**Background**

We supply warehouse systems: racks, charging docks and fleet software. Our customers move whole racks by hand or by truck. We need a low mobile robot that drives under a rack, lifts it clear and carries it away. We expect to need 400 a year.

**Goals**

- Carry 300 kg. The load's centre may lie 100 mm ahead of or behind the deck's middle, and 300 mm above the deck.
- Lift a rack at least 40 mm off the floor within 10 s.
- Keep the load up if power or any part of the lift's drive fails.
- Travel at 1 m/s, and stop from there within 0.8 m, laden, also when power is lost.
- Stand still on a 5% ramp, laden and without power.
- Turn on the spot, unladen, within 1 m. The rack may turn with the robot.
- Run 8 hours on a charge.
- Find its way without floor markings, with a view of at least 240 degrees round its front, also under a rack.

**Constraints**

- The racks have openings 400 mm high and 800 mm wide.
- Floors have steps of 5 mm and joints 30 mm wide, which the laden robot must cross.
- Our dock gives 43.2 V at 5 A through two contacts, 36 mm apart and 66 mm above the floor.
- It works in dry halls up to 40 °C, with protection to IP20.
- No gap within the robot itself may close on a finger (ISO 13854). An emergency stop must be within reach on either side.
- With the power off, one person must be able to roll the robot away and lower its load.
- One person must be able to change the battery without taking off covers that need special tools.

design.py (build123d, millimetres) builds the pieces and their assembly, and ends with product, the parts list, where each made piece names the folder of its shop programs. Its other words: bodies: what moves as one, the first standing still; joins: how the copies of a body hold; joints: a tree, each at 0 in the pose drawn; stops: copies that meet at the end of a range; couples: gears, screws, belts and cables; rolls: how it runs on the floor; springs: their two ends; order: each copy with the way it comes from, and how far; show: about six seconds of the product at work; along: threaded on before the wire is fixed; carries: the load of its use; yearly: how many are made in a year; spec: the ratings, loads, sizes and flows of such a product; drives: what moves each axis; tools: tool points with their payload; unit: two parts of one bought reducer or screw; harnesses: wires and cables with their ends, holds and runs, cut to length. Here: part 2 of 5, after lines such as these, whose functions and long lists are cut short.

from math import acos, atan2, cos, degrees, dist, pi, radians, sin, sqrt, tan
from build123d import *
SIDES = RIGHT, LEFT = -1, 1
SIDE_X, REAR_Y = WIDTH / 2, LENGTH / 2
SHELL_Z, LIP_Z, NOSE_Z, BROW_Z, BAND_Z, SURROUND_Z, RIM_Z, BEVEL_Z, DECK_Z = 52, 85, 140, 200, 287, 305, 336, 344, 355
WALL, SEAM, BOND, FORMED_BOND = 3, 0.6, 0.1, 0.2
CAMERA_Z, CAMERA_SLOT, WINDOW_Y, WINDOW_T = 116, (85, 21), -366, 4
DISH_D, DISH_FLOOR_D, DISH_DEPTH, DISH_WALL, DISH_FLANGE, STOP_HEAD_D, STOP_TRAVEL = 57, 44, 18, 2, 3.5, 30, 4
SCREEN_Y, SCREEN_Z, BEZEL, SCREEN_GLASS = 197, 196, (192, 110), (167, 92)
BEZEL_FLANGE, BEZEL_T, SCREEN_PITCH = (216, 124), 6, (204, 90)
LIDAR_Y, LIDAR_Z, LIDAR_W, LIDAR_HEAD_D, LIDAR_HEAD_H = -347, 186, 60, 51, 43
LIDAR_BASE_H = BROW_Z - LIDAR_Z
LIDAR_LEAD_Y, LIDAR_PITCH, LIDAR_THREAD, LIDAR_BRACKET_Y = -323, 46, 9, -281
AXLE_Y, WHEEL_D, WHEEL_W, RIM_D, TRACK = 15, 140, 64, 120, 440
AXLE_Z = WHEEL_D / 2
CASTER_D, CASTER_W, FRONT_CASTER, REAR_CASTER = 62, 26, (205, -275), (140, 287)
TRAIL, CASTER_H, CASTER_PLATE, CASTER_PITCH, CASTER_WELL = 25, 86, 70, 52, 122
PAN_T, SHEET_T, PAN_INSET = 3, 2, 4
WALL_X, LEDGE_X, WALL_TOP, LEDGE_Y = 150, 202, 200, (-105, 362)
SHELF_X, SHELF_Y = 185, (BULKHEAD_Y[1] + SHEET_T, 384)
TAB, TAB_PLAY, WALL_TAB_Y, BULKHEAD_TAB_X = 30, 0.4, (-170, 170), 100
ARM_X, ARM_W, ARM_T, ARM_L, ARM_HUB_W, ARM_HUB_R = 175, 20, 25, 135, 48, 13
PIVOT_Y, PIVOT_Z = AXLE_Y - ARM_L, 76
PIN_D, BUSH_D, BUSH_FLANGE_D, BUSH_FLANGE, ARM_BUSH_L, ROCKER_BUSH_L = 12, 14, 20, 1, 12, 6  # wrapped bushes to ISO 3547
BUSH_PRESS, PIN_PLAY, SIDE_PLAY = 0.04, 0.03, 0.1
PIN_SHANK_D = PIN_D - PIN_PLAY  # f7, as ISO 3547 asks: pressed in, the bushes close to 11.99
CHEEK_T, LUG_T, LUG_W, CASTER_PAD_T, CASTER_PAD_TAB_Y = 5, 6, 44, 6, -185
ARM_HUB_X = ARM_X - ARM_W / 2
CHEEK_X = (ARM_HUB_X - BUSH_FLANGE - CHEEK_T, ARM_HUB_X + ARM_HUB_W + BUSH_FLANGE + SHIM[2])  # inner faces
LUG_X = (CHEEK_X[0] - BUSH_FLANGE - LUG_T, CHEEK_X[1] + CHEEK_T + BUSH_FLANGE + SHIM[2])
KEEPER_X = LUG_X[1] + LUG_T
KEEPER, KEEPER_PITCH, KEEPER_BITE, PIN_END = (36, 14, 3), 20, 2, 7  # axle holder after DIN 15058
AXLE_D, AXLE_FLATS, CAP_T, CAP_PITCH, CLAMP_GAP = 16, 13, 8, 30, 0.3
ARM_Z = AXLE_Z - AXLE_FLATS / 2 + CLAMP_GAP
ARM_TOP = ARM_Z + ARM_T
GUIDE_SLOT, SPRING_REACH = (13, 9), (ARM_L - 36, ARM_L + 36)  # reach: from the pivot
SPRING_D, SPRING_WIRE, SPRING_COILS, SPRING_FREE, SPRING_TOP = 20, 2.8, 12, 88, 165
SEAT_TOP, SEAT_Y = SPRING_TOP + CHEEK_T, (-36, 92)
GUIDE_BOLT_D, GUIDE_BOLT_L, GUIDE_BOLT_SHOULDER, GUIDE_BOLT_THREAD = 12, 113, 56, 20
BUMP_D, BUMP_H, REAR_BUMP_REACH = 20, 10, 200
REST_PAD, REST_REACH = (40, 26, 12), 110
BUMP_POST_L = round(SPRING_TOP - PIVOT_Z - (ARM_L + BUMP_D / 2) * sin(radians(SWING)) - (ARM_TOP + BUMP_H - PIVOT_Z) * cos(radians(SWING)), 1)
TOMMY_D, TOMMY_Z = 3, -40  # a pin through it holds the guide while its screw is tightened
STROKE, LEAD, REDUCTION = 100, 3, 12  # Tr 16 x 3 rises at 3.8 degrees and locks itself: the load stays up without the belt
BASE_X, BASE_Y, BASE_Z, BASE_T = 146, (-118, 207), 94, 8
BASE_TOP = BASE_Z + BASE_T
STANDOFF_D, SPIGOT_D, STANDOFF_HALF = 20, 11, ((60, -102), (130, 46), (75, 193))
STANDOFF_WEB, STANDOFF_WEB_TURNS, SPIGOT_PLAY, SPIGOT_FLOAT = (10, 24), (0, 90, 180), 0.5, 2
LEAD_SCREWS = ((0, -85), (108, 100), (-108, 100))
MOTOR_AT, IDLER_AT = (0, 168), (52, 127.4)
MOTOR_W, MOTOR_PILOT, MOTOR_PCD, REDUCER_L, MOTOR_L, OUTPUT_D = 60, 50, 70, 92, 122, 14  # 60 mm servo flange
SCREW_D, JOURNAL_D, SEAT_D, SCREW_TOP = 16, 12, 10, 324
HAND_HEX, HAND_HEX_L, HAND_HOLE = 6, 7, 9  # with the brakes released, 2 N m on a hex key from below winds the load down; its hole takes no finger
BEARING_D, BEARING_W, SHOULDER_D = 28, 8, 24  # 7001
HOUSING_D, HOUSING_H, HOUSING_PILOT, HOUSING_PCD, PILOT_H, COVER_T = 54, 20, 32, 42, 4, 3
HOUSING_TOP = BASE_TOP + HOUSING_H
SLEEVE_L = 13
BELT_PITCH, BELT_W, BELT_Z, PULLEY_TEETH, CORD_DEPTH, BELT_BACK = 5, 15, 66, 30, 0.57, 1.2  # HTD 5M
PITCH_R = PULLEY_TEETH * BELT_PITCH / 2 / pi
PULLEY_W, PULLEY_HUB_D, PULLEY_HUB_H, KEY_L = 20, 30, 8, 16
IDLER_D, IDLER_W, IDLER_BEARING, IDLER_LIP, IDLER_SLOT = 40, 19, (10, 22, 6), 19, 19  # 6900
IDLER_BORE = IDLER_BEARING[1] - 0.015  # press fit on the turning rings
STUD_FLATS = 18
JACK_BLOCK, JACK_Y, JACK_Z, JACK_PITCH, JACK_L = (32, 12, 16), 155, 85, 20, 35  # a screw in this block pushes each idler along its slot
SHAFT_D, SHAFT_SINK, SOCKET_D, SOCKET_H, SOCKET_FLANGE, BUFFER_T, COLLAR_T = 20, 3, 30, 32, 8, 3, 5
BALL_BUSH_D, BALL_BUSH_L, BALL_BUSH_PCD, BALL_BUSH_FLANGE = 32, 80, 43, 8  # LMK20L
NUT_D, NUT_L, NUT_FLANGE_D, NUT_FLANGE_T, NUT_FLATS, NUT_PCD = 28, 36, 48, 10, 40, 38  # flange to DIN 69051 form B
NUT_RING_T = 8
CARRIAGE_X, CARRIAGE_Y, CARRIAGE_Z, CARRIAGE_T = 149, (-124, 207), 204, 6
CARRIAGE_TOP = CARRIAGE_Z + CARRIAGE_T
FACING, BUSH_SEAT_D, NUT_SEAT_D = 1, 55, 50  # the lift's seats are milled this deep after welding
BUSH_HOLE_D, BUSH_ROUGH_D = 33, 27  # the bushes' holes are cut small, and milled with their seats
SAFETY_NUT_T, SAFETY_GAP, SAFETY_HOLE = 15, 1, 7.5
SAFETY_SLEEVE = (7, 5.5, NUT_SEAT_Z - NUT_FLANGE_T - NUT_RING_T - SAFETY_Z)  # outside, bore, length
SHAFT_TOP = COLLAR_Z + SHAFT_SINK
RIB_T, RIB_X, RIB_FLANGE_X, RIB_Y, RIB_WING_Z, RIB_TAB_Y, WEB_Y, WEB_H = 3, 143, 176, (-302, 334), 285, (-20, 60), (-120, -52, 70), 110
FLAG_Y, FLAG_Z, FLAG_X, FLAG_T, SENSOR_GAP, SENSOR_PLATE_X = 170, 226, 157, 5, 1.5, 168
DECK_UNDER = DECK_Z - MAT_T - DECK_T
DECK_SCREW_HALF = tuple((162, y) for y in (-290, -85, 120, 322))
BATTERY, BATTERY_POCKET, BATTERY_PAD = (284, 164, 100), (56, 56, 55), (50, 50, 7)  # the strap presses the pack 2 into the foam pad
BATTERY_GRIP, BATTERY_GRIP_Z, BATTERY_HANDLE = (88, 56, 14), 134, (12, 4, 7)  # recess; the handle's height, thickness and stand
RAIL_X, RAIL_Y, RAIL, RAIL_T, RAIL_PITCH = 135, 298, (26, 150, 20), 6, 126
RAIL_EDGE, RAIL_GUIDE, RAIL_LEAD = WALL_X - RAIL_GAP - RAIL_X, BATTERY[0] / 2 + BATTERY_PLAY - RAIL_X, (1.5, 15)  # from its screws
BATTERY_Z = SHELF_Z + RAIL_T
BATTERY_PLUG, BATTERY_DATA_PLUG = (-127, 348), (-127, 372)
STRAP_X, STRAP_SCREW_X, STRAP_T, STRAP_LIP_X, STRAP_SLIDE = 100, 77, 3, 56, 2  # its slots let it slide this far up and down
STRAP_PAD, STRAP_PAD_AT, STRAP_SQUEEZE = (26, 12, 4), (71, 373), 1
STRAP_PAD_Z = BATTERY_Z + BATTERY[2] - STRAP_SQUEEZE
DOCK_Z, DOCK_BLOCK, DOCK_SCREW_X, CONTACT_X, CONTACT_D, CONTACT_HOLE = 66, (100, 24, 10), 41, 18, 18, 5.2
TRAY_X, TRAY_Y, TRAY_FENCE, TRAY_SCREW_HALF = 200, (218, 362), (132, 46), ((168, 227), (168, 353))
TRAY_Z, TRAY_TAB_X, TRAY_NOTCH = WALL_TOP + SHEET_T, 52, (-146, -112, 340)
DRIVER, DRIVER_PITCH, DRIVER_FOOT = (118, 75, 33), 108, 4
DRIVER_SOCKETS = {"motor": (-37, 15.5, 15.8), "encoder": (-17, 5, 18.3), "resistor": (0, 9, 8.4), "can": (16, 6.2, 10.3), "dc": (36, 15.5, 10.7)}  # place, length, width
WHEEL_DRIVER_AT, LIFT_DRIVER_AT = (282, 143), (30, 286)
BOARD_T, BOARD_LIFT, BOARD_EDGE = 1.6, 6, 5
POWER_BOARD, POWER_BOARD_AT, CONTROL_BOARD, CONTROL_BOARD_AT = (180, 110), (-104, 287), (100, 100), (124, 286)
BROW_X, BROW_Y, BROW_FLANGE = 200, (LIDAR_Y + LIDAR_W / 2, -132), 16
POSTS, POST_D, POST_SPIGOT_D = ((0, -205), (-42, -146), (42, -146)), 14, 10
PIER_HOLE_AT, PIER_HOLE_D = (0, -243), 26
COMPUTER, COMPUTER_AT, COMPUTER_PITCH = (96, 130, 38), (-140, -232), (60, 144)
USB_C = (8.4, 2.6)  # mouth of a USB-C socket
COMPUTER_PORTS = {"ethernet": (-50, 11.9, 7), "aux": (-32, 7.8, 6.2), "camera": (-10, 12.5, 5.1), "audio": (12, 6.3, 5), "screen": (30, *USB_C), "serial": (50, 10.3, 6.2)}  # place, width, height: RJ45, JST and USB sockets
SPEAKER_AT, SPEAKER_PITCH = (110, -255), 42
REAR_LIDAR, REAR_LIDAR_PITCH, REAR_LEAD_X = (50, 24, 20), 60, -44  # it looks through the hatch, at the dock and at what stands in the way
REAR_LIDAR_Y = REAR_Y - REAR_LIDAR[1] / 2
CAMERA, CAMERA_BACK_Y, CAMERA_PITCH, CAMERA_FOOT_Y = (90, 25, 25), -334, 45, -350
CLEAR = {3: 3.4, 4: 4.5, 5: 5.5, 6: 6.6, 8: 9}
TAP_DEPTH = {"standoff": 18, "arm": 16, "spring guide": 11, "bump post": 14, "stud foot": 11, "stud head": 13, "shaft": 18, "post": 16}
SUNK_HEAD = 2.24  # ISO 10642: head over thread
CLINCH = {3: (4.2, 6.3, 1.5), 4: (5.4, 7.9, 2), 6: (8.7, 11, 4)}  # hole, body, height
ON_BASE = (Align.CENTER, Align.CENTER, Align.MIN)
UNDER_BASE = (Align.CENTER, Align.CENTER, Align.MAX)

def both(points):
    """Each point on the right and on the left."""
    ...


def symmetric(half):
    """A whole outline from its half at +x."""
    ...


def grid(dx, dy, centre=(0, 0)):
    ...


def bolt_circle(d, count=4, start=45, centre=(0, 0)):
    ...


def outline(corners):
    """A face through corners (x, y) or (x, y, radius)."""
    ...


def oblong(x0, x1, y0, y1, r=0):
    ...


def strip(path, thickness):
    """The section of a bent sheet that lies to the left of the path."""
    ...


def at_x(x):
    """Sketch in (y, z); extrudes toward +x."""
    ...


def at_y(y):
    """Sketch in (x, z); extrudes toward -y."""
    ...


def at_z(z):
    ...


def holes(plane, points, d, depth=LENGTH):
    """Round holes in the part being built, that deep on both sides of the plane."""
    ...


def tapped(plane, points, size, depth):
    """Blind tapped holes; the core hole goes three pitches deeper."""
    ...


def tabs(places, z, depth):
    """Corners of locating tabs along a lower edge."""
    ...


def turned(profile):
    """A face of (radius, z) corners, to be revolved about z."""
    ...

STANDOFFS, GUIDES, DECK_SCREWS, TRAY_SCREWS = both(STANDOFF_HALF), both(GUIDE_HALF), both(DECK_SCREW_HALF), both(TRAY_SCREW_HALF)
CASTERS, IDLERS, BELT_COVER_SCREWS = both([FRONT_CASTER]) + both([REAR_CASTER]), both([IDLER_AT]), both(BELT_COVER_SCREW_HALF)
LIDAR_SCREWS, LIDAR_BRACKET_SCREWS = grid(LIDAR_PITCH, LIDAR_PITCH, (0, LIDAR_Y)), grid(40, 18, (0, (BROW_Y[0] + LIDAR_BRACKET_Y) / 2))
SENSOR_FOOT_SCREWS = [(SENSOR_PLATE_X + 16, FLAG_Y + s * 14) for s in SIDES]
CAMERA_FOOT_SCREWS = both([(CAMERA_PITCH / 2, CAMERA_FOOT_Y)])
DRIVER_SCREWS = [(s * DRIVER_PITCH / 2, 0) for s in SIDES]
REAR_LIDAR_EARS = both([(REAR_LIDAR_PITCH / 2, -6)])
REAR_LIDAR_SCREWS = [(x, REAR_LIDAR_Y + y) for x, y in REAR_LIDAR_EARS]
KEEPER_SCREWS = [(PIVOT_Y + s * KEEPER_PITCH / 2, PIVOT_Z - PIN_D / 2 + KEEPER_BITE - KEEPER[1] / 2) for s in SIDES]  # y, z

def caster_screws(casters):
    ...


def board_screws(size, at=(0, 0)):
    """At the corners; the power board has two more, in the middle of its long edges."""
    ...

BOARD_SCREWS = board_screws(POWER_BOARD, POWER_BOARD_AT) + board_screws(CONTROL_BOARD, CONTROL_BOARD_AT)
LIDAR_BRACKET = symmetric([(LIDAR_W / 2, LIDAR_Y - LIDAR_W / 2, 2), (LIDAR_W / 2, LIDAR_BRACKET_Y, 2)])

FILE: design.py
# ---------------------------------------------------------------- running gear
CASTER_PAD_TOP, CASTER_PAD_Y = CASTER_H + CASTER_PAD_T, (FRONT_CASTER[1] - CASTER_PLATE / 2, FRONT_CASTER[1] + CASTER_PLATE / 2, PIVOT_Y - ARM_HUB_R - 5)
CHEEK_Z, CHEEK_TOP = PIVOT_Z - 15, PIVOT_Z + 28
SEAT_SCREWS = [(ARM_X, PIVOT_Y + reach) for reach in (*SPRING_REACH, ARM_L)]


def make_rocker():
    """The long inner plate: caster pad in front, spring seat over the wheel. The same piece on both sides."""
    front, heel, _ = CASTER_PAD_Y
    half = (TAB + TAB_PLAY) / 2
    with BuildPart() as rocker:
        with BuildSketch(at_x(0)):
            add(outline([(front, CASTER_H - 4, 3), (heel, CASTER_H - 14), (PIVOT_Y - 12, CHEEK_Z), (PIVOT_Y + 22, CHEEK_Z, 20), (SEAT_Y[0] + 14, SEAT_TOP - 28, 40), (SEAT_Y[1], SEAT_TOP - 14, 3),
                         (SEAT_Y[1], SEAT_TOP), (SEAT_Y[0] - 10, SEAT_TOP, 20), (PIVOT_Y + 13, CHEEK_TOP, 12), (heel, CASTER_PAD_TOP + 7), (front, CASTER_PAD_TOP + 5, 3)]))
            add(oblong(CASTER_PAD_TAB_Y - half, CASTER_PAD_TAB_Y + half, CASTER_H - TAB_PLAY / 2, CASTER_PAD_TOP), mode=Mode.SUBTRACT)
            add(oblong(AXLE_Y - half, AXLE_Y + half, SPRING_TOP, SEAT_TOP), mode=Mode.SUBTRACT)
        extrude(amount=CHEEK_T)
        holes(at_x(0), [(PIVOT_Y, PIVOT_Z)], BUSH_D)
    return rocker.part


def make_rocker_cheek():
    """The short outer plate; its front end lies on the caster pad."""
    front, heel = CASTER_PAD_Y[0] + 20, CASTER_PAD_Y[1] + 1
    with BuildPart() as cheek:
        extrude(at_x(0) * outline([(front, CASTER_PAD_TOP), (heel, CASTER_PAD_TOP), (heel, CASTER_H - 8, 3), (PIVOT_Y - 12, CHEEK_Z), (PIVOT_Y + 15, CHEEK_Z, 12),
                                   (PIVOT_Y + 15, CASTER_PAD_TOP + 7, 12), (front, CASTER_PAD_TOP + 7, 3)]), CHEEK_T)
        holes(at_x(0), [(PIVOT_Y, PIVOT_Z)], BUSH_D)
    return cheek.part


def side_tab(y):
    """Corners of a tab that goes into the rocker."""
    return [(x, along, *r) for along, x, *r in reversed(tabs([y], CHEEK_X[0] + CHEEK_T, CHEEK_T - 0.5))]


def make_caster_pad():
    (front, heel, back), inner, outer = CASTER_PAD_Y, CHEEK_X[0] + CHEEK_T, FRONT_CASTER[0] + CASTER_PLATE / 2
    with BuildPart() as pad:
        extrude(at_z(CASTER_H) * outline([(inner, front), (outer, front, 8), (outer, heel, 8), (CHEEK_X[1], heel), (CHEEK_X[1], back), (inner, back), *side_tab(CASTER_PAD_TAB_Y)]), CASTER_PAD_T)
        holes(Plane.XY, caster_screws([FRONT_CASTER]), 6)
    return pad.part


def make_spring_seat():
    inner, outer = CHEEK_X[0] + CHEEK_T, ARM_X + ARM_W / 2
    with BuildPart() as seat:
        extrude(at_z(SPRING_TOP) * outline([(inner, SEAT_Y[0]), (outer, SEAT_Y[0], 4), (outer, SEAT_Y[1], 4), (inner, SEAT_Y[1]), *side_tab(AXLE_Y)]), CHEEK_T)
        holes(Plane.XY, SEAT_SCREWS, CLEAR[6])
    return seat.part


ARM_END = PIVOT_Y + SPRING_REACH[1] + 13
ARM_PLAN = [(ARM_HUB_X, PIVOT_Y - ARM_HUB_R, 2), (ARM_HUB_X + ARM_HUB_W, PIVOT_Y - ARM_HUB_R, 2), (ARM_HUB_X + ARM_HUB_W, PIVOT_Y + 18, 12),
            (ARM_HUB_X + ARM_W, PIVOT_Y + 56, 30), (ARM_HUB_X + ARM_W, ARM_END, 4), (ARM_HUB_X, ARM_END, 4)]
AXLE_SEAT = (AXLE_Y - AXLE_D / 2 - 0.05, AXLE_Y + AXLE_D / 2 + 0.05, AXLE_Z - AXLE_D, AXLE_Z + AXLE_FLATS / 2, 3)


def swing_arm(side):
    """Its wide hub takes the moment of the overhung wheel."""
    with BuildPart() as arm:
        extrude(at_z(ARM_Z) * outline(ARM_PLAN), ARM_T)
        extrude(at_x(ARM_X) * oblong(*AXLE_SEAT), ARM_W, both=True, mode=Mode.SUBTRACT)
        holes(at_x(0), [(PIVOT_Y, PIVOT_Z)], BUSH_D)
        tapped(at_z(ARM_Z), [(ARM_X, AXLE_Y + s * CAP_PITCH / 2) for s in SIDES], 6, TAP_DEPTH["arm"])
        with BuildSketch(at_z(ARM_Z)), Locations(*SEAT_SCREWS[:2]):
            SlotOverall(*GUIDE_SLOT, rotation=90)
        extrude(amount=ARM_T, mode=Mode.SUBTRACT)
        if side == RIGHT:
            mirror(about=Plane.YZ, mode=Mode.REPLACE)
    return arm.part


def make_left_swing_arm():
    return swing_arm(LEFT)


def make_right_swing_arm():
    return swing_arm(RIGHT)


def make_axle_cap():
    with BuildPart() as cap:
        with BuildSketch():
            RectangleRounded(ARM_W, CAP_PITCH + 20, 3)
        extrude(amount=CAP_T)
        holes(Plane.XY, [(0, s * CAP_PITCH / 2) for s in SIDES], CLEAR[6])
    return cap.part


PIN_GRIP = KEEPER_X - LUG_X[0] - 0.3
PIN_SLOT = KEEPER[2] + 0.2


def make_pivot_pin():
    """The keeper lies in its slot, so that it neither turns nor walks out."""
    with BuildPart() as pin:
        with Locations((0, 0, -PIN_GRIP)):
            Cylinder(PIN_SHANK_D / 2, PIN_GRIP + PIN_END, align=ON_BASE)
        chamfer(pin.edges().filter_by(GeomType.CIRCLE), 0.8)
        extrude(oblong(PIN_D / 2 - KEEPER_BITE - 0.1, PIN_D, -PIN_D, PIN_D), PIN_SLOT, mode=Mode.SUBTRACT)
    return pin.part


def make_pin_keeper():
    with BuildPart() as keeper:
        with BuildSketch(at_x(0)), Locations((PIVOT_Y, KEEPER_SCREWS[0][1])):
            RectangleRounded(*KEEPER[:2], 2)
        extrude(amount=KEEPER[2])
        holes(at_x(0), KEEPER_SCREWS, CLEAR[4])
    return keeper.part


def make_pivot_bush(length):
    with BuildPart() as bush:
        Cylinder(BUSH_FLANGE_D / 2, BUSH_FLANGE - SIDE_PLAY, align=ON_BASE)
        Cylinder((BUSH_D + BUSH_PRESS) / 2, length - BUSH_FLANGE, align=UNDER_BASE)
        Hole((PIN_D + PIN_PLAY) / 2)
        chamfer(bush.edges().group_by(Axis.Z)[0], 0.3)
    return bush.part


def make_spring_guide():
    r = GUIDE_BOLT_D / 2
    with BuildPart() as guide:
        revolve(turned([(0, -GUIDE_BOLT_L), (3.2, -GUIDE_BOLT_L), (4, 0.8 - GUIDE_BOLT_L), (4, -GUIDE_BOLT_SHOULDER), (r, -GUIDE_BOLT_SHOULDER), (r, 0), (0, 0)]), Axis.Z)
        tapped(Plane.XY, [(0, 0)], 6, TAP_DEPTH["spring guide"])
        holes(at_x(0), [(0, TOMMY_Z)], TOMMY_D)
    return guide.part


def make_bump_post():
    """Hangs between the springs; the arm's pad meets its whole end face."""
    with BuildPart() as post:
        Cylinder(BUMP_D / 2, BUMP_POST_L, align=UNDER_BASE)
        tapped(Plane.XY, [(0, 0)], 6, TAP_DEPTH["bump post"])
    return post.part


def make_bump_pad():
    with BuildPart() as pad:
        Cylinder(BUMP_D / 2, BUMP_H, align=ON_BASE)
    return pad.part


def pad_corners(size):
    return symmetric([(size[0] / 2, -size[1] / 2, 4), (size[0] / 2, size[1] / 2, 4)])


def soft_pad(size):
    with BuildPart() as pad:
        extrude(outline(pad_corners(size)), size[2])
    return pad.part


def make_rest_pad():
    return soft_pad(REST_PAD)


def ring(outside, bore, height):
    with BuildPart() as plain:
        Cylinder(outside / 2, height, align=ON_BASE)
        Hole(bore / 2)
    return plain.part


def make_spring():
    return ring(SPRING_D, SPRING_D - 2 * SPRING_WIRE, SPRING_TOP - ARM_TOP)


# ---------------------------------------------------------------- hub motor and caster, bought
AXLE_END = ARM_X - ARM_W / 2 - TRACK / 2 - 0.5
OUTLET_L, OUTLET_REACH = 9, 16


def make_hub_stator():
    """Axle, wound core and cable outlet; +z points out of the robot."""
    with BuildPart() as stator:
        with BuildSketch(at_z(4)):
            Circle(48)
            with PolarLocations(41, 27):
                Rectangle(16, 3, mode=Mode.SUBTRACT)
        extrude(amount=13, both=True)
        revolve(turned([(0, AXLE_END), (AXLE_D / 2, AXLE_END), (AXLE_D / 2, AXLE_END + ARM_W + 0.5), (8.5, AXLE_END + ARM_W + 0.5), (8.5, -16), (11, -16), (11, 16), (8.5, 16), (8.5, 24), (0, 24)]), Axis.Z)
        with Locations(*[(s * (AXLE_FLATS + 4) / 2, 0, AXLE_END) for s in SIDES]):
            Box(4, AXLE_D, ARM_W + 0.5, align=ON_BASE, mode=Mode.SUBTRACT)
        extrude(at_z(AXLE_END) * oblong(-5, 5, -6, OUTLET_REACH, 2), -OUTLET_L)
    return stator.part


BRAKE_FACE = -24


def make_hub_brake():
    """Magnet body and armature; without current its springs press the lining on the rotor's inner cover."""
    with BuildPart() as brake:
        revolve(turned([(11, -15), (22, -15), (22, BRAKE_FACE), (47, BRAKE_FACE), (47, -9), (11, -9)]), Axis.Z)
    return brake.part


def make_hub_rotor():
    """Rim with its magnets, and both side covers."""
    r, face = RIM_D / 2, WHEEL_W / 2 - 1
    with BuildPart() as rotor:
        revolve(turned([(10, -face), (r, -face), (r, face), (47, face), (45, face - 3), (31, face - 3), (29, face), (0, face), (0, 26), (17.5, 26), (17.5, 19), (48.5, 19),
                        (48.5, BRAKE_FACE - 0.3), (21, BRAKE_FACE - 0.3), (21, -19), (17.5, -19), (17.5, -26), (10, -26)]), Axis.Z)
        with BuildSketch(at_z(face)), PolarLocations(53.5, 6):  # the cover's sunk screws
            Circle(3.5)
            Circle(2.7, mode=Mode.SUBTRACT)
            RegularPolygon(1.4, 6)
        extrude(amount=-2, mode=Mode.SUBTRACT)
    return rotor.part


def make_tyre():
    with BuildPart() as tyre:
        revolve(turned([(RIM_D / 2, -WHEEL_W / 2), (WHEEL_D / 2, -WHEEL_W / 2, 7), (WHEEL_D / 2, WHEEL_W / 2, 7), (RIM_D / 2, WHEEL_W / 2)]), Axis.Z)
        with Locations(*[(0, 0, s * (WHEEL_W / 2 - 10)) for s in SIDES]):  # a groove beside each shoulder
            Torus(WHEEL_D / 2 + 0.3, 1.5, mode=Mode.SUBTRACT)
    return tyre.part


def make_caster_plate():
    with BuildPart() as plate:
        with BuildSketch(at_z(CASTER_H)):
            RectangleRounded(CASTER_PLATE, CASTER_PLATE, 8)
        extrude(amount=-3)
        holes(Plane.XY, grid(CASTER_PITCH, CASTER_PITCH), CLEAR[6])
        revolve(turned([(0, CASTER_H - 19), (10, CASTER_H - 19), (10, CASTER_H - 16.1), (6, CASTER_H - 16.1), (6, CASTER_H - 9), (26, CASTER_H - 9), (23, CASTER_H - 3), (0, CASTER_H - 3)]), Axis.Z)
    return plate.part


def make_caster_fork():
    crown, axle, gap = CASTER_H - 16, CASTER_D / 2, CASTER_W / 2 + 0.5
    with BuildPart() as fork:
        revolve(turned([(6.05, crown), (27, crown, 2), (27, crown + 7), (6.05, crown + 7)]), Axis.Z)
        for side in SIDES:
            extrude(at_x(side * gap) * outline([(-18, crown), (TRAIL - 6, axle - 8, 6), (TRAIL + 10, axle - 8, 6), (18, crown)]), side * 2.5)
        with Locations((0, TRAIL, axle)):
            Cylinder(4, 2 * gap + 8, rotation=(0, 90, 0))
    return fork.part


def make_caster_wheel():
    with BuildPart() as wheel:
        revolve(turned([(4.05, -CASTER_W / 2), (CASTER_D / 2, -CASTER_W / 2, 10), (CASTER_D / 2, CASTER_W / 2, 10), (4.05, CASTER_W / 2)]), Axis.Z)
    return wheel.part


# ---------------------------------------------------------------- lift drive
LOCATING_STANDOFFS = both([STANDOFF_HALF[1]])
HOUSING_SCREWS = [p for at in LEAD_SCREWS for p in bolt_circle(HOUSING_PCD, centre=at)]
SOCKET_SCREWS = [p for at in GUIDES for p in bolt_circle(HOUSING_PCD, centre=at)]
NUT_SCREWS = [p for at in LEAD_SCREWS for p in bolt_circle(NUT_PCD, centre=at)]
NUT_RING_SCREWS = [p for at in LEAD_SCREWS for p in bolt_circle(NUT_PCD, 2, 0, at)]
SAFETY_SCREWS = [p for at in LEAD_SCREWS for p in bolt_circle(NUT_PCD, 2, 90, at)]
NUT_HOLES = bolt_circle(NUT_PCD) + bolt_circle(NUT_PCD, 2, 0)
BALL_BUSH_SCREWS = [p for at in GUIDES for p in bolt_circle(BALL_BUSH_PCD, centre=at)]
MOTOR_SCREWS = bolt_circle(MOTOR_PCD, centre=MOTOR_AT)
JACK_BLOCK_SCREWS = both([(IDLER_AT[0] + s * JACK_PITCH / 2, JACK_Y) for s in SIDES])


def make_lift_base():
    with BuildPart() as base:
        with BuildSketch():
            add(oblong(-BASE_X, BASE_X, *BASE_Y, 12))
            with Locations(*IDLERS):
                SlotOverall(IDLER_SLOT, CLEAR[8], rotation=90, mode=Mode.SUBTRACT)
            with Locations(LOCATING_STANDOFFS[1]):
                SlotOverall(SPIGOT_D + SPIGOT_PLAY + SPIGOT_FLOAT, SPIGOT_D + SPIGOT_PLAY, mode=Mode.SUBTRACT)
        extrude(amount=BASE_T)
        holes(Plane.XY, LEAD_SCREWS, HOUSING_PILOT)
        holes(Plane.XY, [MOTOR_AT], MOTOR_PILOT)
        holes(Plane.XY, MOTOR_SCREWS, CLEAR[5])
        holes(Plane.XY, HOUSING_SCREWS + SOCKET_SCREWS + JACK_BLOCK_SCREWS, 5)
        holes(Plane.XY, LOCATING_STANDOFFS[:1], SPIGOT_D + SPIGOT_PLAY)
        holes(Plane.XY, [p for p in STANDOFFS if p not in LOCATING_STANDOFFS], SPIGOT_D + SPIGOT_FLOAT)
        with Locations(at_z(BASE_T)), Locations(*GUIDES):
            CounterBoreHole(CLEAR[8] / 2, SHAFT_D / 2 + 0.05, SHAFT_SINK)
    return base.part


def make_bearing_housing():
    r, pilot, bore, seat = HOUSING_D / 2, HOUSING_PILOT / 2 - 0.02, BEARING_D / 2, HOUSING_H - 2 * BEARING_W
    with BuildPart() as housing:
        revolve(turned([(SHOULDER_D / 2, -PILOT_H), (pilot - 0.5, -PILOT_H), (pilot, 0.5 - PILOT_H), (pilot, 0), (r, 0), (r, HOUSING_H - 0.5), (r - 0.5, HOUSING_H), (bore + 0.5, HOUSING_H),
                        (bore, HOUSING_H - 0.5), (bore, seat), (SHOULDER_D / 2, seat)]), Axis.Z)
        holes(Plane.XY, bolt_circle(HOUSING_PCD), CLEAR[5])
    return housing.part


def make_bearing_cover():
    with BuildPart() as cover:
        Cylinder(HOUSING_D / 2, COVER_T, align=ON_BASE)
        Hole(SHOULDER_D / 2)
        holes(Plane.XY, bolt_circle(HOUSING_PCD), CLEAR[5])
    return cover.part


def make_bearing_sleeve():
    return ring(SCREW_D, JOURNAL_D + 0.2, SLEEVE_L)


KEYS = {SEAT_D: (3, 1.8), OUTPUT_D: (5, 3)}  # DIN 6885: width, depth in the shaft


def key_seat(shaft_d):
    """Cuts the pulley key's seat in the shaft being built."""
    width, depth = KEYS[shaft_d]
    extrude(at_x(shaft_d / 2 - depth) * oblong(-width / 2, width / 2, BELT_Z - 6, BELT_Z - 6 + KEY_L, width / 2), width, mode=Mode.SUBTRACT)


def make_key(shaft_d):
    width, depth = KEYS[shaft_d]
    with BuildPart() as key:
        extrude(at_x(shaft_d / 2 - depth) * oblong(-width / 2, width / 2, BELT_Z - 6, BELT_Z - 6 + KEY_L, width / 2), width)
    return key.part


PULLEY_Z = BELT_Z - PULLEY_W / 2
PULLEY_TOP = PULLEY_Z + PULLEY_W + PULLEY_HUB_H


def make_lead_screw():
    seat, journal, r, foot = SEAT_D / 2, JOURNAL_D / 2, SCREW_D / 2, PULLEY_Z - 4
    with BuildPart() as screw:  # the thread is drawn plain
        revolve(turned([(0, foot), (seat - 0.5, foot), (seat, foot + 0.5), (seat, PULLEY_TOP), (journal - 0.4, PULLEY_TOP), (journal, PULLEY_TOP + 0.4), (journal, HOUSING_TOP),
                        (r, HOUSING_TOP), (r, SCREW_TOP - 1), (r - 1, SCREW_TOP), (0, SCREW_TOP)]), Axis.Z)
        with BuildSketch(at_z(foot)):
            RegularPolygon(HAND_HEX / 2, 6, major_radius=False)
        extrude(amount=HAND_HEX_L, mode=Mode.SUBTRACT)
        key_seat(SEAT_D)
    return screw.part


def make_lead_nut():
    with BuildPart() as nut:
        with BuildSketch():
            Circle(NUT_FLANGE_D / 2)
            Rectangle(NUT_FLANGE_D, NUT_FLATS, mode=Mode.INTERSECT)
        extrude(amount=-NUT_FLANGE_T)
        Cylinder(NUT_D / 2, NUT_L, align=UNDER_BASE)
        Hole(SCREW_D / 2 + 0.03)
        holes(Plane.XY, NUT_HOLES, CLEAR[5])
    return nut.part


def make_nut_ring():
    """Stays under the lead nut's flange, so that the carriage is screwed on from above."""
    with BuildPart() as collar:
        Cylinder(NUT_FLANGE_D / 2 + 1, NUT_RING_T, align=ON_BASE)
        Hole((NUT_D + 0.5) / 2)
        holes(Plane.XY, NUT_HOLES + bolt_circle(NUT_PCD, 2, 90), 5)
    return collar.part

def make_safety_nut():
    """Rides unloaded under the lead nut, and catches it if its thread strips. Its six holes set the gap in steps of a sixth of the lead."""
    with BuildPart() as nut:
        Cylinder(NUT_FLANGE_D / 2 + 1, SAFETY_NUT_T, align=ON_BASE)
        Hole(SCREW_D / 2 + 0.1)
        holes(Plane.XY, bolt_circle(NUT_PCD, 6, 90), SAFETY_HOLE)
    return nut.part


def make_safety_sleeve():
    """Clamped under the nut ring; the safety nut slides on it, and can't turn."""
    return ring(*SAFETY_SLEEVE)


def make_pulley(bore):
    tip, (width, depth) = PITCH_R - CORD_DEPTH, KEYS[bore]
    with BuildPart() as pulley:
        with BuildSketch(at_z(BELT_Z)):
            Circle(tip)
            with PolarLocations(tip, PULLEY_TEETH):
                SlotOverall(4.4, 3.3, mode=Mode.SUBTRACT)
        extrude(amount=PULLEY_W / 2 - 1.5, both=True)
        with Locations((0, 0, PULLEY_Z), (0, 0, PULLEY_Z + PULLEY_W - 1.5)):
            Cylinder(tip + 3, 1.5, align=ON_BASE)
        with Locations((0, 0, PULLEY_TOP)):
            Cylinder(PULLEY_HUB_D / 2, PULLEY_HUB_H, align=UNDER_BASE)
        holes(Plane.XY, [(0, 0)], bore + 0.02)
        extrude(oblong(0, bore / 2 - depth + width + 0.2, -width / 2, width / 2), PULLEY_TOP, mode=Mode.SUBTRACT)
        holes(at_y(PULLEY_HUB_D / 2), [(0, PULLEY_TOP - PULLEY_HUB_H / 2)], 4, PULLEY_HUB_D / 2)
    return pulley.part


# The belt's way, anticlockwise: centre and pitch radius, negative where its back runs on an idler
IDLER_R = IDLER_D / 2 + BELT_BACK
BELT_WHEELS = [(LEAD_SCREWS[0], PITCH_R), (LEAD_SCREWS[1], PITCH_R), (IDLERS[1], -IDLER_R), (MOTOR_AT, PITCH_R), (IDLERS[0], -IDLER_R), (LEAD_SCREWS[2], PITCH_R)]


def belt_spans():
    """For each wheel: centre, radius, the outward direction where the belt arrives, its wrap, and the free span that follows."""
    pairs = list(zip(BELT_WHEELS, [*BELT_WHEELS[1:], BELT_WHEELS[0]]))
    leaves = [atan2(b[1] - a[1], b[0] - a[0]) - acos((ra - rb) / dist(a, b)) for (a, ra), (b, rb) in pairs]
    return [(Vector(a), ra, leaves[k - 1], (leaves[k] - leaves[k - 1]) % (2 * pi) - (2 * pi if ra < 0 else 0), sqrt(dist(a, b) ** 2 - (ra - rb) ** 2)) for k, ((a, ra), (b, rb)) in enumerate(pairs)]


def toward(angle):
    return Vector(cos(angle), sin(angle))


BELT_LENGTH = sum(r * wrap + span for _, r, _, wrap, span in belt_spans())
BELT_TEETH = round(BELT_LENGTH / BELT_PITCH)


def belt_teeth():
    """Each tooth's place on the pitch line, its outward direction, and the wheel that it lies on."""
    teeth, run, step = [], BELT_PITCH / 2, BELT_LENGTH / BELT_TEETH
    for centre, r, arrives, wrap, span in belt_spans():
        while run < r * wrap + span:
            angle = arrives + min(run, r * wrap) / r
            teeth.append((centre + toward(angle) * r + toward(angle + pi / 2) * max(run - r * wrap, 0), angle, (centre.X, centre.Y)))
            run += step
        run -= r * wrap + span
    return teeth


def in_mesh(at):
    """A pulley's place, turned so that its grooves take the belt's teeth."""
    return Pos(*at) * Rot(Z=next(degrees(angle) for _, angle, wheel in belt_teeth() if wheel == at) % (360 / PULLEY_TEETH))


def belt_line(outward):
    arcs = [[centre + toward(arrives + wrap * f) * (r + outward) for f in (0, 0.5, 1)] for centre, r, arrives, wrap, _ in belt_spans()]
    return Wire([edge for k, arc in enumerate(arcs) for edge in (Edge.make_line(arcs[k - 1][2], arc[0]), Edge.make_three_point_arc(*arc))])


def make_belt():
    with BuildPart() as belt:
        with BuildSketch(at_z(BELT_Z - BELT_W / 2)):
            add(Face(belt_line(BELT_BACK), [belt_line(-CORD_DEPTH)]))
            with Locations(*[place - toward(angle) * (CORD_DEPTH + 0.5) for place, angle, _ in belt_teeth()]):
                Circle(1.5)
        extrude(amount=BELT_W)
    return belt.part


def make_idler():
    r, bore, half, seat = IDLER_D / 2, IDLER_BORE / 2, IDLER_W / 2, IDLER_BEARING[2]
    with BuildPart() as idler:
        revolve(turned([(bore + 0.5, -half), (r - 0.5, -half), (r, 0.5 - half), (r, half), (IDLER_LIP / 2, half), (IDLER_LIP / 2, seat), (bore, seat), (bore, 0.5 - half)]), Axis.Z)
    return idler.part


def make_idler_stud():
    journal, seat, top = IDLER_BEARING[0] / 2, IDLER_BEARING[2], BASE_Z - BELT_Z
    with BuildPart() as stud:
        with BuildSketch(at_z(top)):
            RegularPolygon(STUD_FLATS / 2, 6, major_radius=False)
        extrude(amount=IDLER_W / 2 + 2 - top)
        revolve(turned([(0, -seat), (journal - 0.5, -seat), (journal, 0.5 - seat), (journal, seat), (6.5, seat), (6.5, top), (0, top)]), Axis.Z)
        holes(Plane.XY, [(0, 0)], 5)
        holes(at_z(-seat), [(0, 0)], 6, TAP_DEPTH["stud foot"])
        tapped(at_z(top), [(0, 0)], 8, TAP_DEPTH["stud head"])
    return stud.part


def make_jack_block():
    with BuildPart() as block:
        Box(*JACK_BLOCK, align=UNDER_BASE)
        holes(Plane.XY, both([(JACK_PITCH / 2, 0)]), CLEAR[5])
        holes(at_y(0), [(0, JACK_Z - BASE_Z)], 5)
    return block.part


def make_reducer_case():
    with BuildPart() as case:
        with Locations((0, 0, BASE_TOP)):
            Cylinder(MOTOR_W / 2 - 1, REDUCER_L, align=ON_BASE)
            Cylinder(MOTOR_PILOT / 2 - 0.02, 3, align=UNDER_BASE)
        with BuildSketch(at_z(BASE_TOP), at_z(BASE_TOP + REDUCER_L - 22)):
            RectangleRounded(MOTOR_W, MOTOR_W, 4)
        extrude(amount=22)
        for z in (BASE_TOP, BASE_TOP + REDUCER_L):
            tapped(at_z(z), bolt_circle(MOTOR_PCD), 5, 11)
        holes(Plane.XY, [(0, 0)], 17.06)
        holes(at_z(BASE_TOP + 45), [(0, 0)], 44, 20.1)
    return case.part


def make_reducer_output():
    r = OUTPUT_D / 2
    with BuildPart() as output:  # the shaft and its planet carrier
        revolve(turned([(0, PULLEY_Z), (r - 0.5, PULLEY_Z), (r, PULLEY_Z + 0.5), (r, PULLEY_TOP), (8.5, PULLEY_TOP), (8.5, BASE_TOP + 25), (21, BASE_TOP + 25), (21, BASE_TOP + 55), (0, BASE_TOP + 55)]), Axis.Z)
        key_seat(OUTPUT_D)
    return output.part


MOTOR_Z = BASE_TOP + REDUCER_L


def make_reducer_input():
    with BuildPart() as sun:  # the first stage with its clamping hub
        revolve(turned([(0, BASE_TOP + 55.1), (21, BASE_TOP + 55.1), (21, BASE_TOP + 65), (8.5, BASE_TOP + 65), (8.5, MOTOR_Z - 4), (OUTPUT_D / 2, MOTOR_Z - 4), (OUTPUT_D / 2, MOTOR_Z - 26), (0, MOTOR_Z - 26)]), Axis.Z)
    return sun.part


MOTOR_LEAD_Z = {"power": MOTOR_Z + 84, "encoder": MOTOR_Z + 110}
MOTOR_GLAND = 6


def make_lift_motor():
    """Case with stator, brake and encoder."""
    with BuildPart() as motor:
        with BuildSketch(at_z(MOTOR_Z)):
            RectangleRounded(MOTOR_W, MOTOR_W, 4)
        extrude(amount=7)
        with BuildSketch(at_z(MOTOR_Z)) as section:
            Rectangle(MOTOR_W, MOTOR_W)
            chamfer(section.vertices(), 18)
        extrude(amount=MOTOR_L)
        with BuildSketch(at_y(MOTOR_W / 2)), Locations(*[(0, z) for z in MOTOR_LEAD_Z.values()]):
            Circle(7)
        extrude(amount=-MOTOR_GLAND)
        holes(Plane.XY, bolt_circle(MOTOR_PCD), CLEAR[5])
        holes(at_z(MOTOR_Z), [(0, 0)], OUTPUT_D + 0.06, MOTOR_L - 10)
        holes(at_z(MOTOR_Z + 42), [(0, 0)], 31, 25.1)
        holes(at_z(MOTOR_Z + 88), [(0, 0)], 45, 2.1)
    return motor.part


def make_lift_rotor():
    with BuildPart() as rotor:  # shaft, magnets and brake disc
        for z, d, h in ((42.5, OUTPUT_D, 135), (42, 30, 50), (88, 44, 4)):
            with Locations((0, 0, MOTOR_Z + z)):
                Cylinder(d / 2, h)
    return rotor.part


# ---------------------------------------------------------------- lift guides and carriage
SHAFT_L = SHAFT_TOP - BASE_TOP + SHAFT_SINK


def make_guide_shaft():
    with BuildPart() as shaft:
        Cylinder(SHAFT_D / 2, SHAFT_L, align=ON_BASE)
        chamfer(shaft.edges().filter_by(GeomType.CIRCLE), 1)
        for z in (0, SHAFT_L):
            tapped(at_z(z), [(0, 0)], 8, TAP_DEPTH["shaft"])
    return shaft.part


def make_guide_socket():
    bore, boss = SHAFT_D / 2 + 0.01, SOCKET_D / 2
    with BuildPart() as socket:
        revolve(turned([(bore, 0), (HOUSING_D / 2, 0), (HOUSING_D / 2, SOCKET_FLANGE - 0.5), (HOUSING_D / 2 - 0.5, SOCKET_FLANGE), (boss, SOCKET_FLANGE), (boss, SOCKET_H - 0.5), (boss - 0.5, SOCKET_H),
                        (bore + 0.5, SOCKET_H), (bore, SOCKET_H - 0.5)]), Axis.Z)
        holes(Plane.XY, bolt_circle(HOUSING_PCD), CLEAR[5])
    return socket.part


def make_stop_collar():
    r, recess, top = SOCKET_D / 2, SHAFT_D / 2 + 0.1, SHAFT_SINK + COLLAR_T
    with BuildPart() as collar:
        revolve(turned([(recess, 0), (r - 0.5, 0), (r, 0.5), (r, top), (CLEAR[8] / 2, top), (CLEAR[8] / 2, SHAFT_SINK), (recess, SHAFT_SINK)]), Axis.Z)
    return collar.part


def make_buffer():
    return ring(SOCKET_D, SHAFT_D + 0.5, BUFFER_T)


def make_ball_bush():
    with BuildPart() as bush:
        with BuildSketch():
            Rectangle(42, 42)
            Circle(27, mode=Mode.INTERSECT)
        extrude(amount=BALL_BUSH_FLANGE)
        Cylinder(BALL_BUSH_D / 2, BALL_BUSH_L - BALL_BUSH_FLANGE, align=UNDER_BASE)
        chamfer(bush.edges().sort_by(Axis.Z)[0], 0.8)
        Hole(SHAFT_D / 2 + 0.02)
        holes(Plane.XY, bolt_circle(BALL_BUSH_PCD), CLEAR[5])
    return bush.part


def make_carriage_plate(faced=True):
    notch = IDLER_AT[0] + 10  # round the motor, and over the idlers' screws
    with BuildPart() as plate:
        with BuildSketch():
            add(outline(symmetric([(CARRIAGE_X, CARRIAGE_Y[0], 4), (CARRIAGE_X, CARRIAGE_Y[1], 4), (notch + 14, CARRIAGE_Y[1], 8), (notch, IDLER_AT[1] - 12, 8)])))
            add(outline(symmetric([(notch, WEB_Y[1] + 30, 25), (notch, WEB_Y[2] - 15, 25)])), mode=Mode.SUBTRACT)
            with Locations(*LEAD_SCREWS):  # room for the lead screw and the two heads on its nut
                add(outline(symmetric([(0, -10.5, 10), (42, 0, 5.5), (0, 10.5, 10)])), mode=Mode.SUBTRACT)
            with Locations(*both([(CARRIAGE_X, y) for y in RIB_TAB_Y])):
                Rectangle(2 * (CARRIAGE_X - RIB_X), TAB + TAB_PLAY, mode=Mode.SUBTRACT)
        extrude(amount=CARRIAGE_T)
        holes(Plane.XY, GUIDES, BUSH_HOLE_D if faced else BUSH_ROUGH_D)
        if faced:
            holes(at_z(CARRIAGE_T), GUIDES, BUSH_SEAT_D, FACING)
            holes(Plane.XY, LEAD_SCREWS, NUT_SEAT_D, FACING)
        holes(Plane.XY, NUT_SCREWS, CLEAR[5])
        holes(Plane.XY, BALL_BUSH_SCREWS, 5)
    return plate.part


def deck_rib(side):
    under, foot = DECK_UNDER - 3 * RIB_T, (CARRIAGE_Y[0] + 3, CARRIAGE_Y[1] - 6)
    profile = [(foot[0], CARRIAGE_TOP), *tabs(RIB_TAB_Y, CARRIAGE_TOP, CARRIAGE_T - 1), (foot[1], CARRIAGE_TOP), (foot[1], RIB_WING_Z, 20), (RIB_Y[1], under - 16, 4), (RIB_Y[1], under),
               (RIB_Y[0], under), (RIB_Y[0], under - 16, 4), (foot[0], RIB_WING_Z - 15, 20)]
    with BuildPart() as rib:
        extrude(at_x(RIB_X) * outline(profile), RIB_T)
        extrude(at_y(RIB_Y[1]) * strip([(RIB_FLANGE_X, DECK_UNDER), (RIB_X, DECK_UNDER, 2 * RIB_T), (RIB_X, under)], RIB_T), RIB_Y[1] - RIB_Y[0])
        extrude(at_x(RIB_X) * oblong(WEB_Y[1] + 30, WEB_Y[2] - 30, CARRIAGE_TOP + 32, under - 32, 20), RIB_T, mode=Mode.SUBTRACT)
        holes(at_z(DECK_UNDER), DECK_SCREW_HALF, CLINCH[6][0], RIB_T)
        if side == RIGHT:
            mirror(about=Plane.YZ, mode=Mode.REPLACE)
    return rib.part


def make_left_rib():
    return deck_rib(LEFT)


def make_right_rib():
    return deck_rib(RIGHT)


def make_cross_web():
    with BuildPart() as web:
        with BuildSketch(at_y(SHEET_T)):
            add(outline(symmetric([(RIB_X - 5, 0), (RIB_X, 5), (RIB_X, WEB_H)])))
            with Locations(*both([(RIB_X / 2, WEB_H / 2)])):
                RectangleRounded(80, 54, 18, mode=Mode.SUBTRACT)
        extrude(amount=SHEET_T)
    return web.part


def make_sensor_flag():
    with BuildPart() as flag:
        extrude(outline([(RIB_X + RIB_T, -12), (FLAG_X, -12, 2), (FLAG_X, 12, 2), (RIB_X + RIB_T, 12)]), FLAG_T)
    return flag.part


SENSOR_Z = (FLAG_Z, FLAG_Z + STROKE)


def make_sensor_bracket():
    with BuildPart() as bracket:
        extrude(at_y(FLAG_Y) * strip([(SENSOR_PLATE_X, SENSOR_Z[1] + 12), (SENSOR_PLATE_X, WALL_TOP, 2 * SHEET_T), (SENSOR_PLATE_X + 24, WALL_TOP)], SHEET_T), 22, both=True)
        with BuildSketch(at_x(SENSOR_PLATE_X)), Locations(*[(FLAG_Y, z) for z in SENSOR_Z]):
            SlotOverall(14, 8.4, rotation=90)
        extrude(amount=SHEET_T, mode=Mode.SUBTRACT)
        holes(Plane.XY, SENSOR_FOOT_SCREWS, CLEAR[4])
    return bracket.part


SENSOR_L = 26


def make_limit_sensor():
    with BuildPart() as sensor:
        Cylinder(4, SENSOR_L, align=ON_BASE)
        chamfer(sensor.edges().filter_by(GeomType.CIRCLE), 0.5)
    return sensor.part


# ---------------------------------------------------------------- mounts for the electrics
LIFT_DRIVER_SCREWS = [(LIFT_DRIVER_AT[0], LIFT_DRIVER_AT[1] + y) for y, _ in DRIVER_SCREWS]


def make_board_tray():
    fence = TRAY_FENCE[0]
    with BuildPart() as tray:
        extrude(at_z(WALL_TOP) * oblong(-TRAY_X, TRAY_X, *TRAY_Y, 4), SHEET_T)
        extrude(at_z(WALL_TOP) * oblong(-TRAY_TAB_X, TRAY_TAB_X, TRAY_Y[1] - 10, REAR_LIDAR_Y + 4, 4), SHEET_T)
        extrude(at_z(WALL_TOP) * oblong(-fence - 3, fence + 3, 0, TRAY_Y[0] + 3 * SHEET_T, 1), SHEET_T, mode=Mode.SUBTRACT)
        extrude(at_x(0) * strip([(TRAY_Y[0], WALL_TOP + TRAY_FENCE[1]), (TRAY_Y[0], WALL_TOP, 2 * SHEET_T), (TRAY_Y[0] + 10, WALL_TOP)], SHEET_T), fence, both=True)
        extrude(at_z(WALL_TOP) * oblong(*TRAY_NOTCH, REAR_Y, 8), SHEET_T, mode=Mode.SUBTRACT)
        holes(Plane.XY, TRAY_SCREWS, CLEAR[4])
        holes(Plane.XY, LIFT_DRIVER_SCREWS, CLINCH[4][0])
        holes(Plane.XY, BOARD_SCREWS + REAR_LIDAR_SCREWS, CLINCH[3][0])
    return tray.part


def make_brow_plate():
    """Stands on the posts in the pier, and carries lidar, computer and speaker."""
    z = BROW_Z + WALL
    with BuildPart() as plate:
        extrude(at_y(BROW_Y[1]) * strip([(-BROW_X, z + BROW_FLANGE), (-BROW_X, z, 2 * SHEET_T), (BROW_X, z, 2 * SHEET_T), (BROW_X, z + BROW_FLANGE)], SHEET_T), BROW_Y[1] - BROW_Y[0])
        holes(Plane.XY, POSTS, CLEAR[5])
        holes(Plane.XY, [PIER_HOLE_AT], PIER_HOLE_D)
        holes(Plane.XY, [SPEAKER_AT], 42)
        holes(Plane.XY, grid(*COMPUTER_PITCH, COMPUTER_AT) + grid(SPEAKER_PITCH, SPEAKER_PITCH, SPEAKER_AT) + LIDAR_BRACKET_SCREWS, CLINCH[4][0])
    return plate.part


def make_lidar_bracket():
    """Lies flush in the soffit, and reaches forward under the skirt; the lidar hangs from it."""
    with BuildPart() as bracket:
        with BuildSketch():
            add(outline(LIDAR_BRACKET))
            with Locations((0, LIDAR_LEAD_Y)):
                RectangleRounded(26, 14, 4, mode=Mode.SUBTRACT)
        extrude(amount=WALL)
        with Locations(*upright(LIDAR_SCREWS, WALL), *hanging(LIDAR_BRACKET_SCREWS, 0)):
            CounterSinkHole(CLEAR[4] / 2, 4 * SUNK_HEAD / 2, counter_sink_angle=90)
    return bracket.part


POST_L = BROW_Z + WALL - SHELL_Z


def make_brow_post():
    """The soffit lies on its shoulder; the brow plate is clamped on its spigot."""
    with BuildPart() as post:
        Cylinder(POST_D / 2, POST_L - WALL, align=ON_BASE)
        Cylinder(POST_SPIGOT_D / 2, POST_L, align=ON_BASE)
        chamfer(post.edges().sort_by(Axis.Z)[-1], 0.5)
        for z in (0, POST_L):
            tapped(at_z(z), [(0, 0)], 5, TAP_DEPTH["post"])
    return post.part


def make_camera_bracket():
    back = CAMERA_BACK_Y + SHEET_T
    with BuildPart() as bracket:
        extrude(at_x(0) * strip([(CAMERA_FOOT_Y - 10, SHELL_Z), (back, SHELL_Z, 2 * SHEET_T), (back, CAMERA_Z + 13)], SHEET_T), 34, both=True)
        with BuildSketch(at_y(back)), Locations((0, CAMERA_Z)):
            SlotOverall(22, 12)
        extrude(amount=SHEET_T, mode=Mode.SUBTRACT)
        holes(at_y(back), both([(CAMERA_PITCH / 2, CAMERA_Z)]), CLEAR[3], SHEET_T)
        holes(Plane.XY, CAMERA_FOOT_SCREWS, CLINCH[4][0])
    return bracket.part


def make_battery_strap():
    """It is pushed down until the pads under its lips grip the pack, and then screwed tight."""
    back, top = SHELF_Y[1] + STRAP_T, STRAP_PAD_Z + STRAP_PAD[2] + STRAP_T
    with BuildPart() as strap:
        extrude(at_x(0) * strip([(back, DOCK_Z - 10), (back, top, 2 * STRAP_T), (back - 22, top)], STRAP_T), STRAP_X, both=True)
        with BuildSketch(at_y(back)):
            add(oblong(-DOCK_BLOCK[0] / 2 - 3, DOCK_BLOCK[0] / 2 + 3, 0, top - 35, 10))
            add(oblong(-STRAP_LIP_X, STRAP_LIP_X, top - 3 * STRAP_T, DECK_Z, 2))
            with Locations(*both([(STRAP_SCREW_X, DOCK_Z)])):
                SlotCenterToCenter(2 * STRAP_SLIDE, CLEAR[4], rotation=90)
        extrude(amount=22, mode=Mode.SUBTRACT)
    return strap.part


def make_strap_pad():
    return soft_pad(STRAP_PAD)


RAIL_HOLES = [(0, s * RAIL_PITCH / 2) for s in SIDES]
RAIL_FLANK = [(RAIL_GUIDE + RAIL_LEAD[0], -RAIL[1] / 2), (RAIL_GUIDE, RAIL_LEAD[1] - RAIL[1] / 2), (RAIL_GUIDE, RAIL[1] / 2 - RAIL_LEAD[1]), (RAIL_GUIDE + RAIL_LEAD[0], RAIL[1] / 2)]
RAIL_SINK = 0.5


def make_battery_rail():
    """The pack slides on its floor; its flank leads the pack in and keeps it off the nuts in the wall."""
    w, l, h = RAIL
    with BuildPart() as rail:
        extrude(oblong(RAIL_EDGE - w, RAIL_EDGE, -l / 2, l / 2), h)
        extrude(at_z(RAIL_T) * outline([(-w, -l / 2), *RAIL_FLANK, (-w, l / 2)]), h, mode=Mode.SUBTRACT)
        with Locations(at_z(RAIL_T)), Locations(*RAIL_HOLES):
            CounterSinkHole(CLEAR[4] / 2, 4 * SUNK_HEAD / 2 + RAIL_SINK, counter_sink_angle=90)
    return rail.part


def make_battery_pad():
    return soft_pad(BATTERY_PAD)


def make_contact_block():
    with BuildPart() as block:
        with BuildSketch():
            RectangleRounded(*DOCK_BLOCK[:2], 3)
        extrude(amount=DOCK_BLOCK[2])
        holes(Plane.XY, both([(DOCK_SCREW_X, 0)]), CLEAR[4])
        holes(Plane.XY, both([(CONTACT_X, 0)]), CONTACT_HOLE)
    return block.part


CONTACT_L, CONTACT_THREAD, CONTACT_HEAD = 24, 16, 1.8


def make_dock_contact():
    with BuildPart() as contact:
        revolve(turned([(0, -CONTACT_L), (1.9, -CONTACT_L), (2.5, 0.6 - CONTACT_L), (2.5, 0), (CONTACT_D / 2, 0), (CONTACT_D / 2, CONTACT_HEAD - 0.5),
                        (CONTACT_D / 2 - 0.5, CONTACT_HEAD), (0, CONTACT_HEAD)]), Axis.Z)
    return contact.part


def bare_board(size):
    with BuildPart() as board:
        Box(*size, BOARD_T, align=ON_BASE)
        holes(Plane.XY, board_screws(size), 3.2)
    return board.part


def make_power_board():
    return bare_board(POWER_BOARD)


def make_control_board():
    return bare_board(CONTROL_BOARD)


# ---------------------------------------------------------------- bought electrics
def make_battery():
    (w, l, h), (high, thick, stand) = BATTERY, BATTERY_HANDLE
    with BuildPart() as battery:
        with Locations((0, SHELF_Y[1] - l / 2, BATTERY_Z)):
            Box(w, l, h, align=ON_BASE)
        fillet(battery.edges(), 3)
        with Locations((BATTERY_POCKET[0] / 2 - w / 2, SHELF_Y[1] - BATTERY_POCKET[1] / 2, BATTERY_Z + h)):
            Box(*BATTERY_POCKET, align=UNDER_BASE, mode=Mode.SUBTRACT)
        with Locations((*BATTERY_PLUG, BATTERY_Z + h - BATTERY_POCKET[2])):
            Box(16, 8.7, 8.5, align=UNDER_BASE, mode=Mode.SUBTRACT)  # XT60 socket
            with GridLocations(7.2, 0, 2, 1):
                Cylinder(2.2, 8.5, align=UNDER_BASE)
        with Locations((*BATTERY_DATA_PLUG, BATTERY_Z + h - BATTERY_POCKET[2])):
            Box(10.3, 6.2, 7, align=UNDER_BASE, mode=Mode.SUBTRACT)  # JST XH socket
        with BuildSketch(at_y(SHELF_Y[1])), Locations((0, BATTERY_GRIP_Z)):
            RectangleRounded(*BATTERY_GRIP[:2], 8)
        extrude(amount=BATTERY_GRIP[2], mode=Mode.SUBTRACT)
        bow = symmetric([(BATTERY_GRIP[0] / 2 + thick, SHELF_Y[1]), (BATTERY_GRIP[0] / 2 + thick, SHELF_Y[1] + stand, thick + 2)])
        extrude(at_z(BATTERY_GRIP_Z) * strip(bow, thick), high / 2, both=True)
    return battery.part


def make_servo_driver():
    l, w, h = DRIVER
    with BuildPart() as driver:
        Box(l, w, DRIVER_FOOT, align=ON_BASE)
        Box(l - 22, w, h, align=ON_BASE)
        with Locations((0, 0, DRIVER_FOOT)), GridLocations(8, w, 11, 2):
            Box(4, 10, h, align=ON_BASE, mode=Mode.SUBTRACT)
        for x, length, width in DRIVER_SOCKETS.values():
            with Locations((x, 0, h)):
                Box(length, width, 8.5, align=UNDER_BASE, mode=Mode.SUBTRACT)
        holes(Plane.XY, DRIVER_SCREWS, CLEAR[4])
    return driver.part


PORT_Z, COMPUTER_DC_X, COMPUTER_AERIAL = 20, -12, (-34, 45)


def make_computer():
    w, l, h = COMPUTER
    with BuildPart() as computer:
        Box(w - 16, l + 26, DRIVER_FOOT, align=ON_BASE)
        Box(w, l, h, align=ON_BASE)
        with Locations((8, 0, h)), GridLocations(8, 0, 9, 1):
            Box(4, l, 7, align=UNDER_BASE, mode=Mode.SUBTRACT)
        for y, width, height in COMPUTER_PORTS.values():
            with Locations((w / 2, y, PORT_Z)):
                Box(27, width, height, mode=Mode.SUBTRACT)
        with Locations((COMPUTER_DC_X, l / 2, PORT_Z)):
            Box(8.4, 15, 9, mode=Mode.SUBTRACT)
        holes(Plane.XY, grid(*COMPUTER_PITCH), CLEAR[4])
    return computer.part


def make_lidar():
    """Hangs head down."""
    r = LIDAR_HEAD_D / 2
    with BuildPart() as lidar:
        with BuildSketch():
            RectangleRounded(LIDAR_W, LIDAR_W, 2)
        extrude(amount=LIDAR_BASE_H)
        revolve(turned([(0, -LIDAR_HEAD_H), (r - 1.5, -LIDAR_HEAD_H, 3), (r, 0, 3), (r + 4, 0), (r + 4, 1), (0, 1)]), Axis.Z)
        extrude(oblong(-13, 13, 0, r + 1, 3), 10 - LIDAR_HEAD_H)  # the spine in its blind sector
        tapped(at_z(LIDAR_BASE_H), grid(LIDAR_PITCH, LIDAR_PITCH), 4, LIDAR_THREAD)
    return lidar.part


EAR_T = 2


def make_rear_lidar():
    w, l, h = REAR_LIDAR
    with BuildPart() as lidar:
        Box(w, l, h, align=ON_BASE)
        with BuildSketch(), Locations((0, REAR_LIDAR_EARS[0][1])):
            SlotOverall(REAR_LIDAR_PITCH + 10, 10)
        extrude(amount=EAR_T)
        holes(Plane.XY, REAR_LIDAR_EARS, CLEAR[3])
        holes(at_y(l / 2), both([(w / 4, h / 2)]), 12, 1)
    return lidar.part


def make_camera():
    with BuildPart() as camera:
        with BuildSketch(at_y(0)):
            SlotOverall(CAMERA[0], CAMERA[2])
        extrude(amount=CAMERA[1])
        holes(at_y(-CAMERA[1]), [(-25, 0), (0, 0), (25, 0)], 9, 1)
        tapped(at_y(0), both([(CAMERA_PITCH / 2, 0)]), 3, 5)
        Box(USB_C[0], 14, USB_C[1], mode=Mode.SUBTRACT)
    return camera.part


SCREEN_BODY, SCREEN_HUMP = (186, 112, 14), (110, 44, 10)
SCREEN_SOCKET = (-SCREEN_HUMP[0] / 2, -8, -BEZEL_T - SCREEN_BODY[2] - SCREEN_HUMP[2] / 2)


def make_screen():
    with BuildPart() as screen:
        with BuildSketch(at_z(-BEZEL_T)):
            RectangleRounded(*SCREEN_GLASS, 3.5)
        extrude(amount=BEZEL_T + WALL + 0.5)
        with Locations((0, 0, -BEZEL_T)):
            Box(*SCREEN_BODY, align=UNDER_BASE)
            Box(SCREEN_PITCH[0] + 10, SCREEN_PITCH[1] + 12, 2, align=UNDER_BASE)
            Box(*SCREEN_HUMP[:2], SCREEN_BODY[2] + SCREEN_HUMP[2], align=UNDER_BASE)
        with Locations(SCREEN_SOCKET):
            Box(14, *USB_C, mode=Mode.SUBTRACT)
        holes(Plane.XY, grid(*SCREEN_PITCH), CLEAR[3])
    return screen.part


def make_speaker():
    with BuildPart() as speaker:
        with BuildSketch():
            RectangleRounded(SPEAKER_PITCH + 11, SPEAKER_PITCH + 11, 5)
        extrude(amount=DRIVER_FOOT)
        revolve(turned([(0, 4), (24, 4), (15, 14), (15, 24), (0, 24)]), Axis.Z)
        Cone(21, 8, 8, align=ON_BASE, mode=Mode.SUBTRACT)
        holes(Plane.XY, grid(SPEAKER_PITCH, SPEAKER_PITCH), CLEAR[4])
    return speaker.part


AERIAL = (16, 70, 1.5)


def make_aerial():
    with BuildPart() as aerial:
        Box(*AERIAL, align=ON_BASE)
    return aerial.part


STOP_BODY_L, STOP_SOCKET = 15, (8, 0, -11.5)
STOP_COLLAR_H, STOP_SLEEVE_D, STOP_CAP_H = 1.5, 24, 6


def make_stop_switch():
    with BuildPart() as switch:
        revolve(turned([(0, -STOP_BODY_L), (10, -STOP_BODY_L), (10, -8), (11, -8), (11, 0), (13, 0), (13, STOP_COLLAR_H), (9.55, STOP_COLLAR_H), (9.55, -STOP_TRAVEL - 2), (0, -STOP_TRAVEL - 2)]), Axis.Z)
        extrude(at_z(-8) * oblong(STOP_SOCKET[0], 12, -12, 12), -STOP_BODY_L, mode=Mode.SUBTRACT)
        with Locations(STOP_SOCKET):
            Box(9.2, 10, 4.7, mode=Mode.SUBTRACT)  # JST PH socket, from the side
    return switch.part


def make_stop_head():
    sleeve, cap = STOP_COLLAR_H + STOP_TRAVEL, DISH_DEPTH - STOP_CAP_H
    with BuildPart() as head:
        revolve(turned([(0, -2), (9.5, -2), (9.5, sleeve), (STOP_SLEEVE_D / 2, sleeve), (STOP_SLEEVE_D / 2, cap, 1.5), (STOP_HEAD_D / 2, cap), (STOP_HEAD_D / 2, DISH_DEPTH), (0, DISH_DEPTH)]), Axis.Z)
        chamfer(head.edges().filter_by(GeomType.CIRCLE).sort_by(Axis.Z)[-1], 1.5)
    return head.part


PANEL_BODY_L, RELEASE_BODY_L = 20, 28
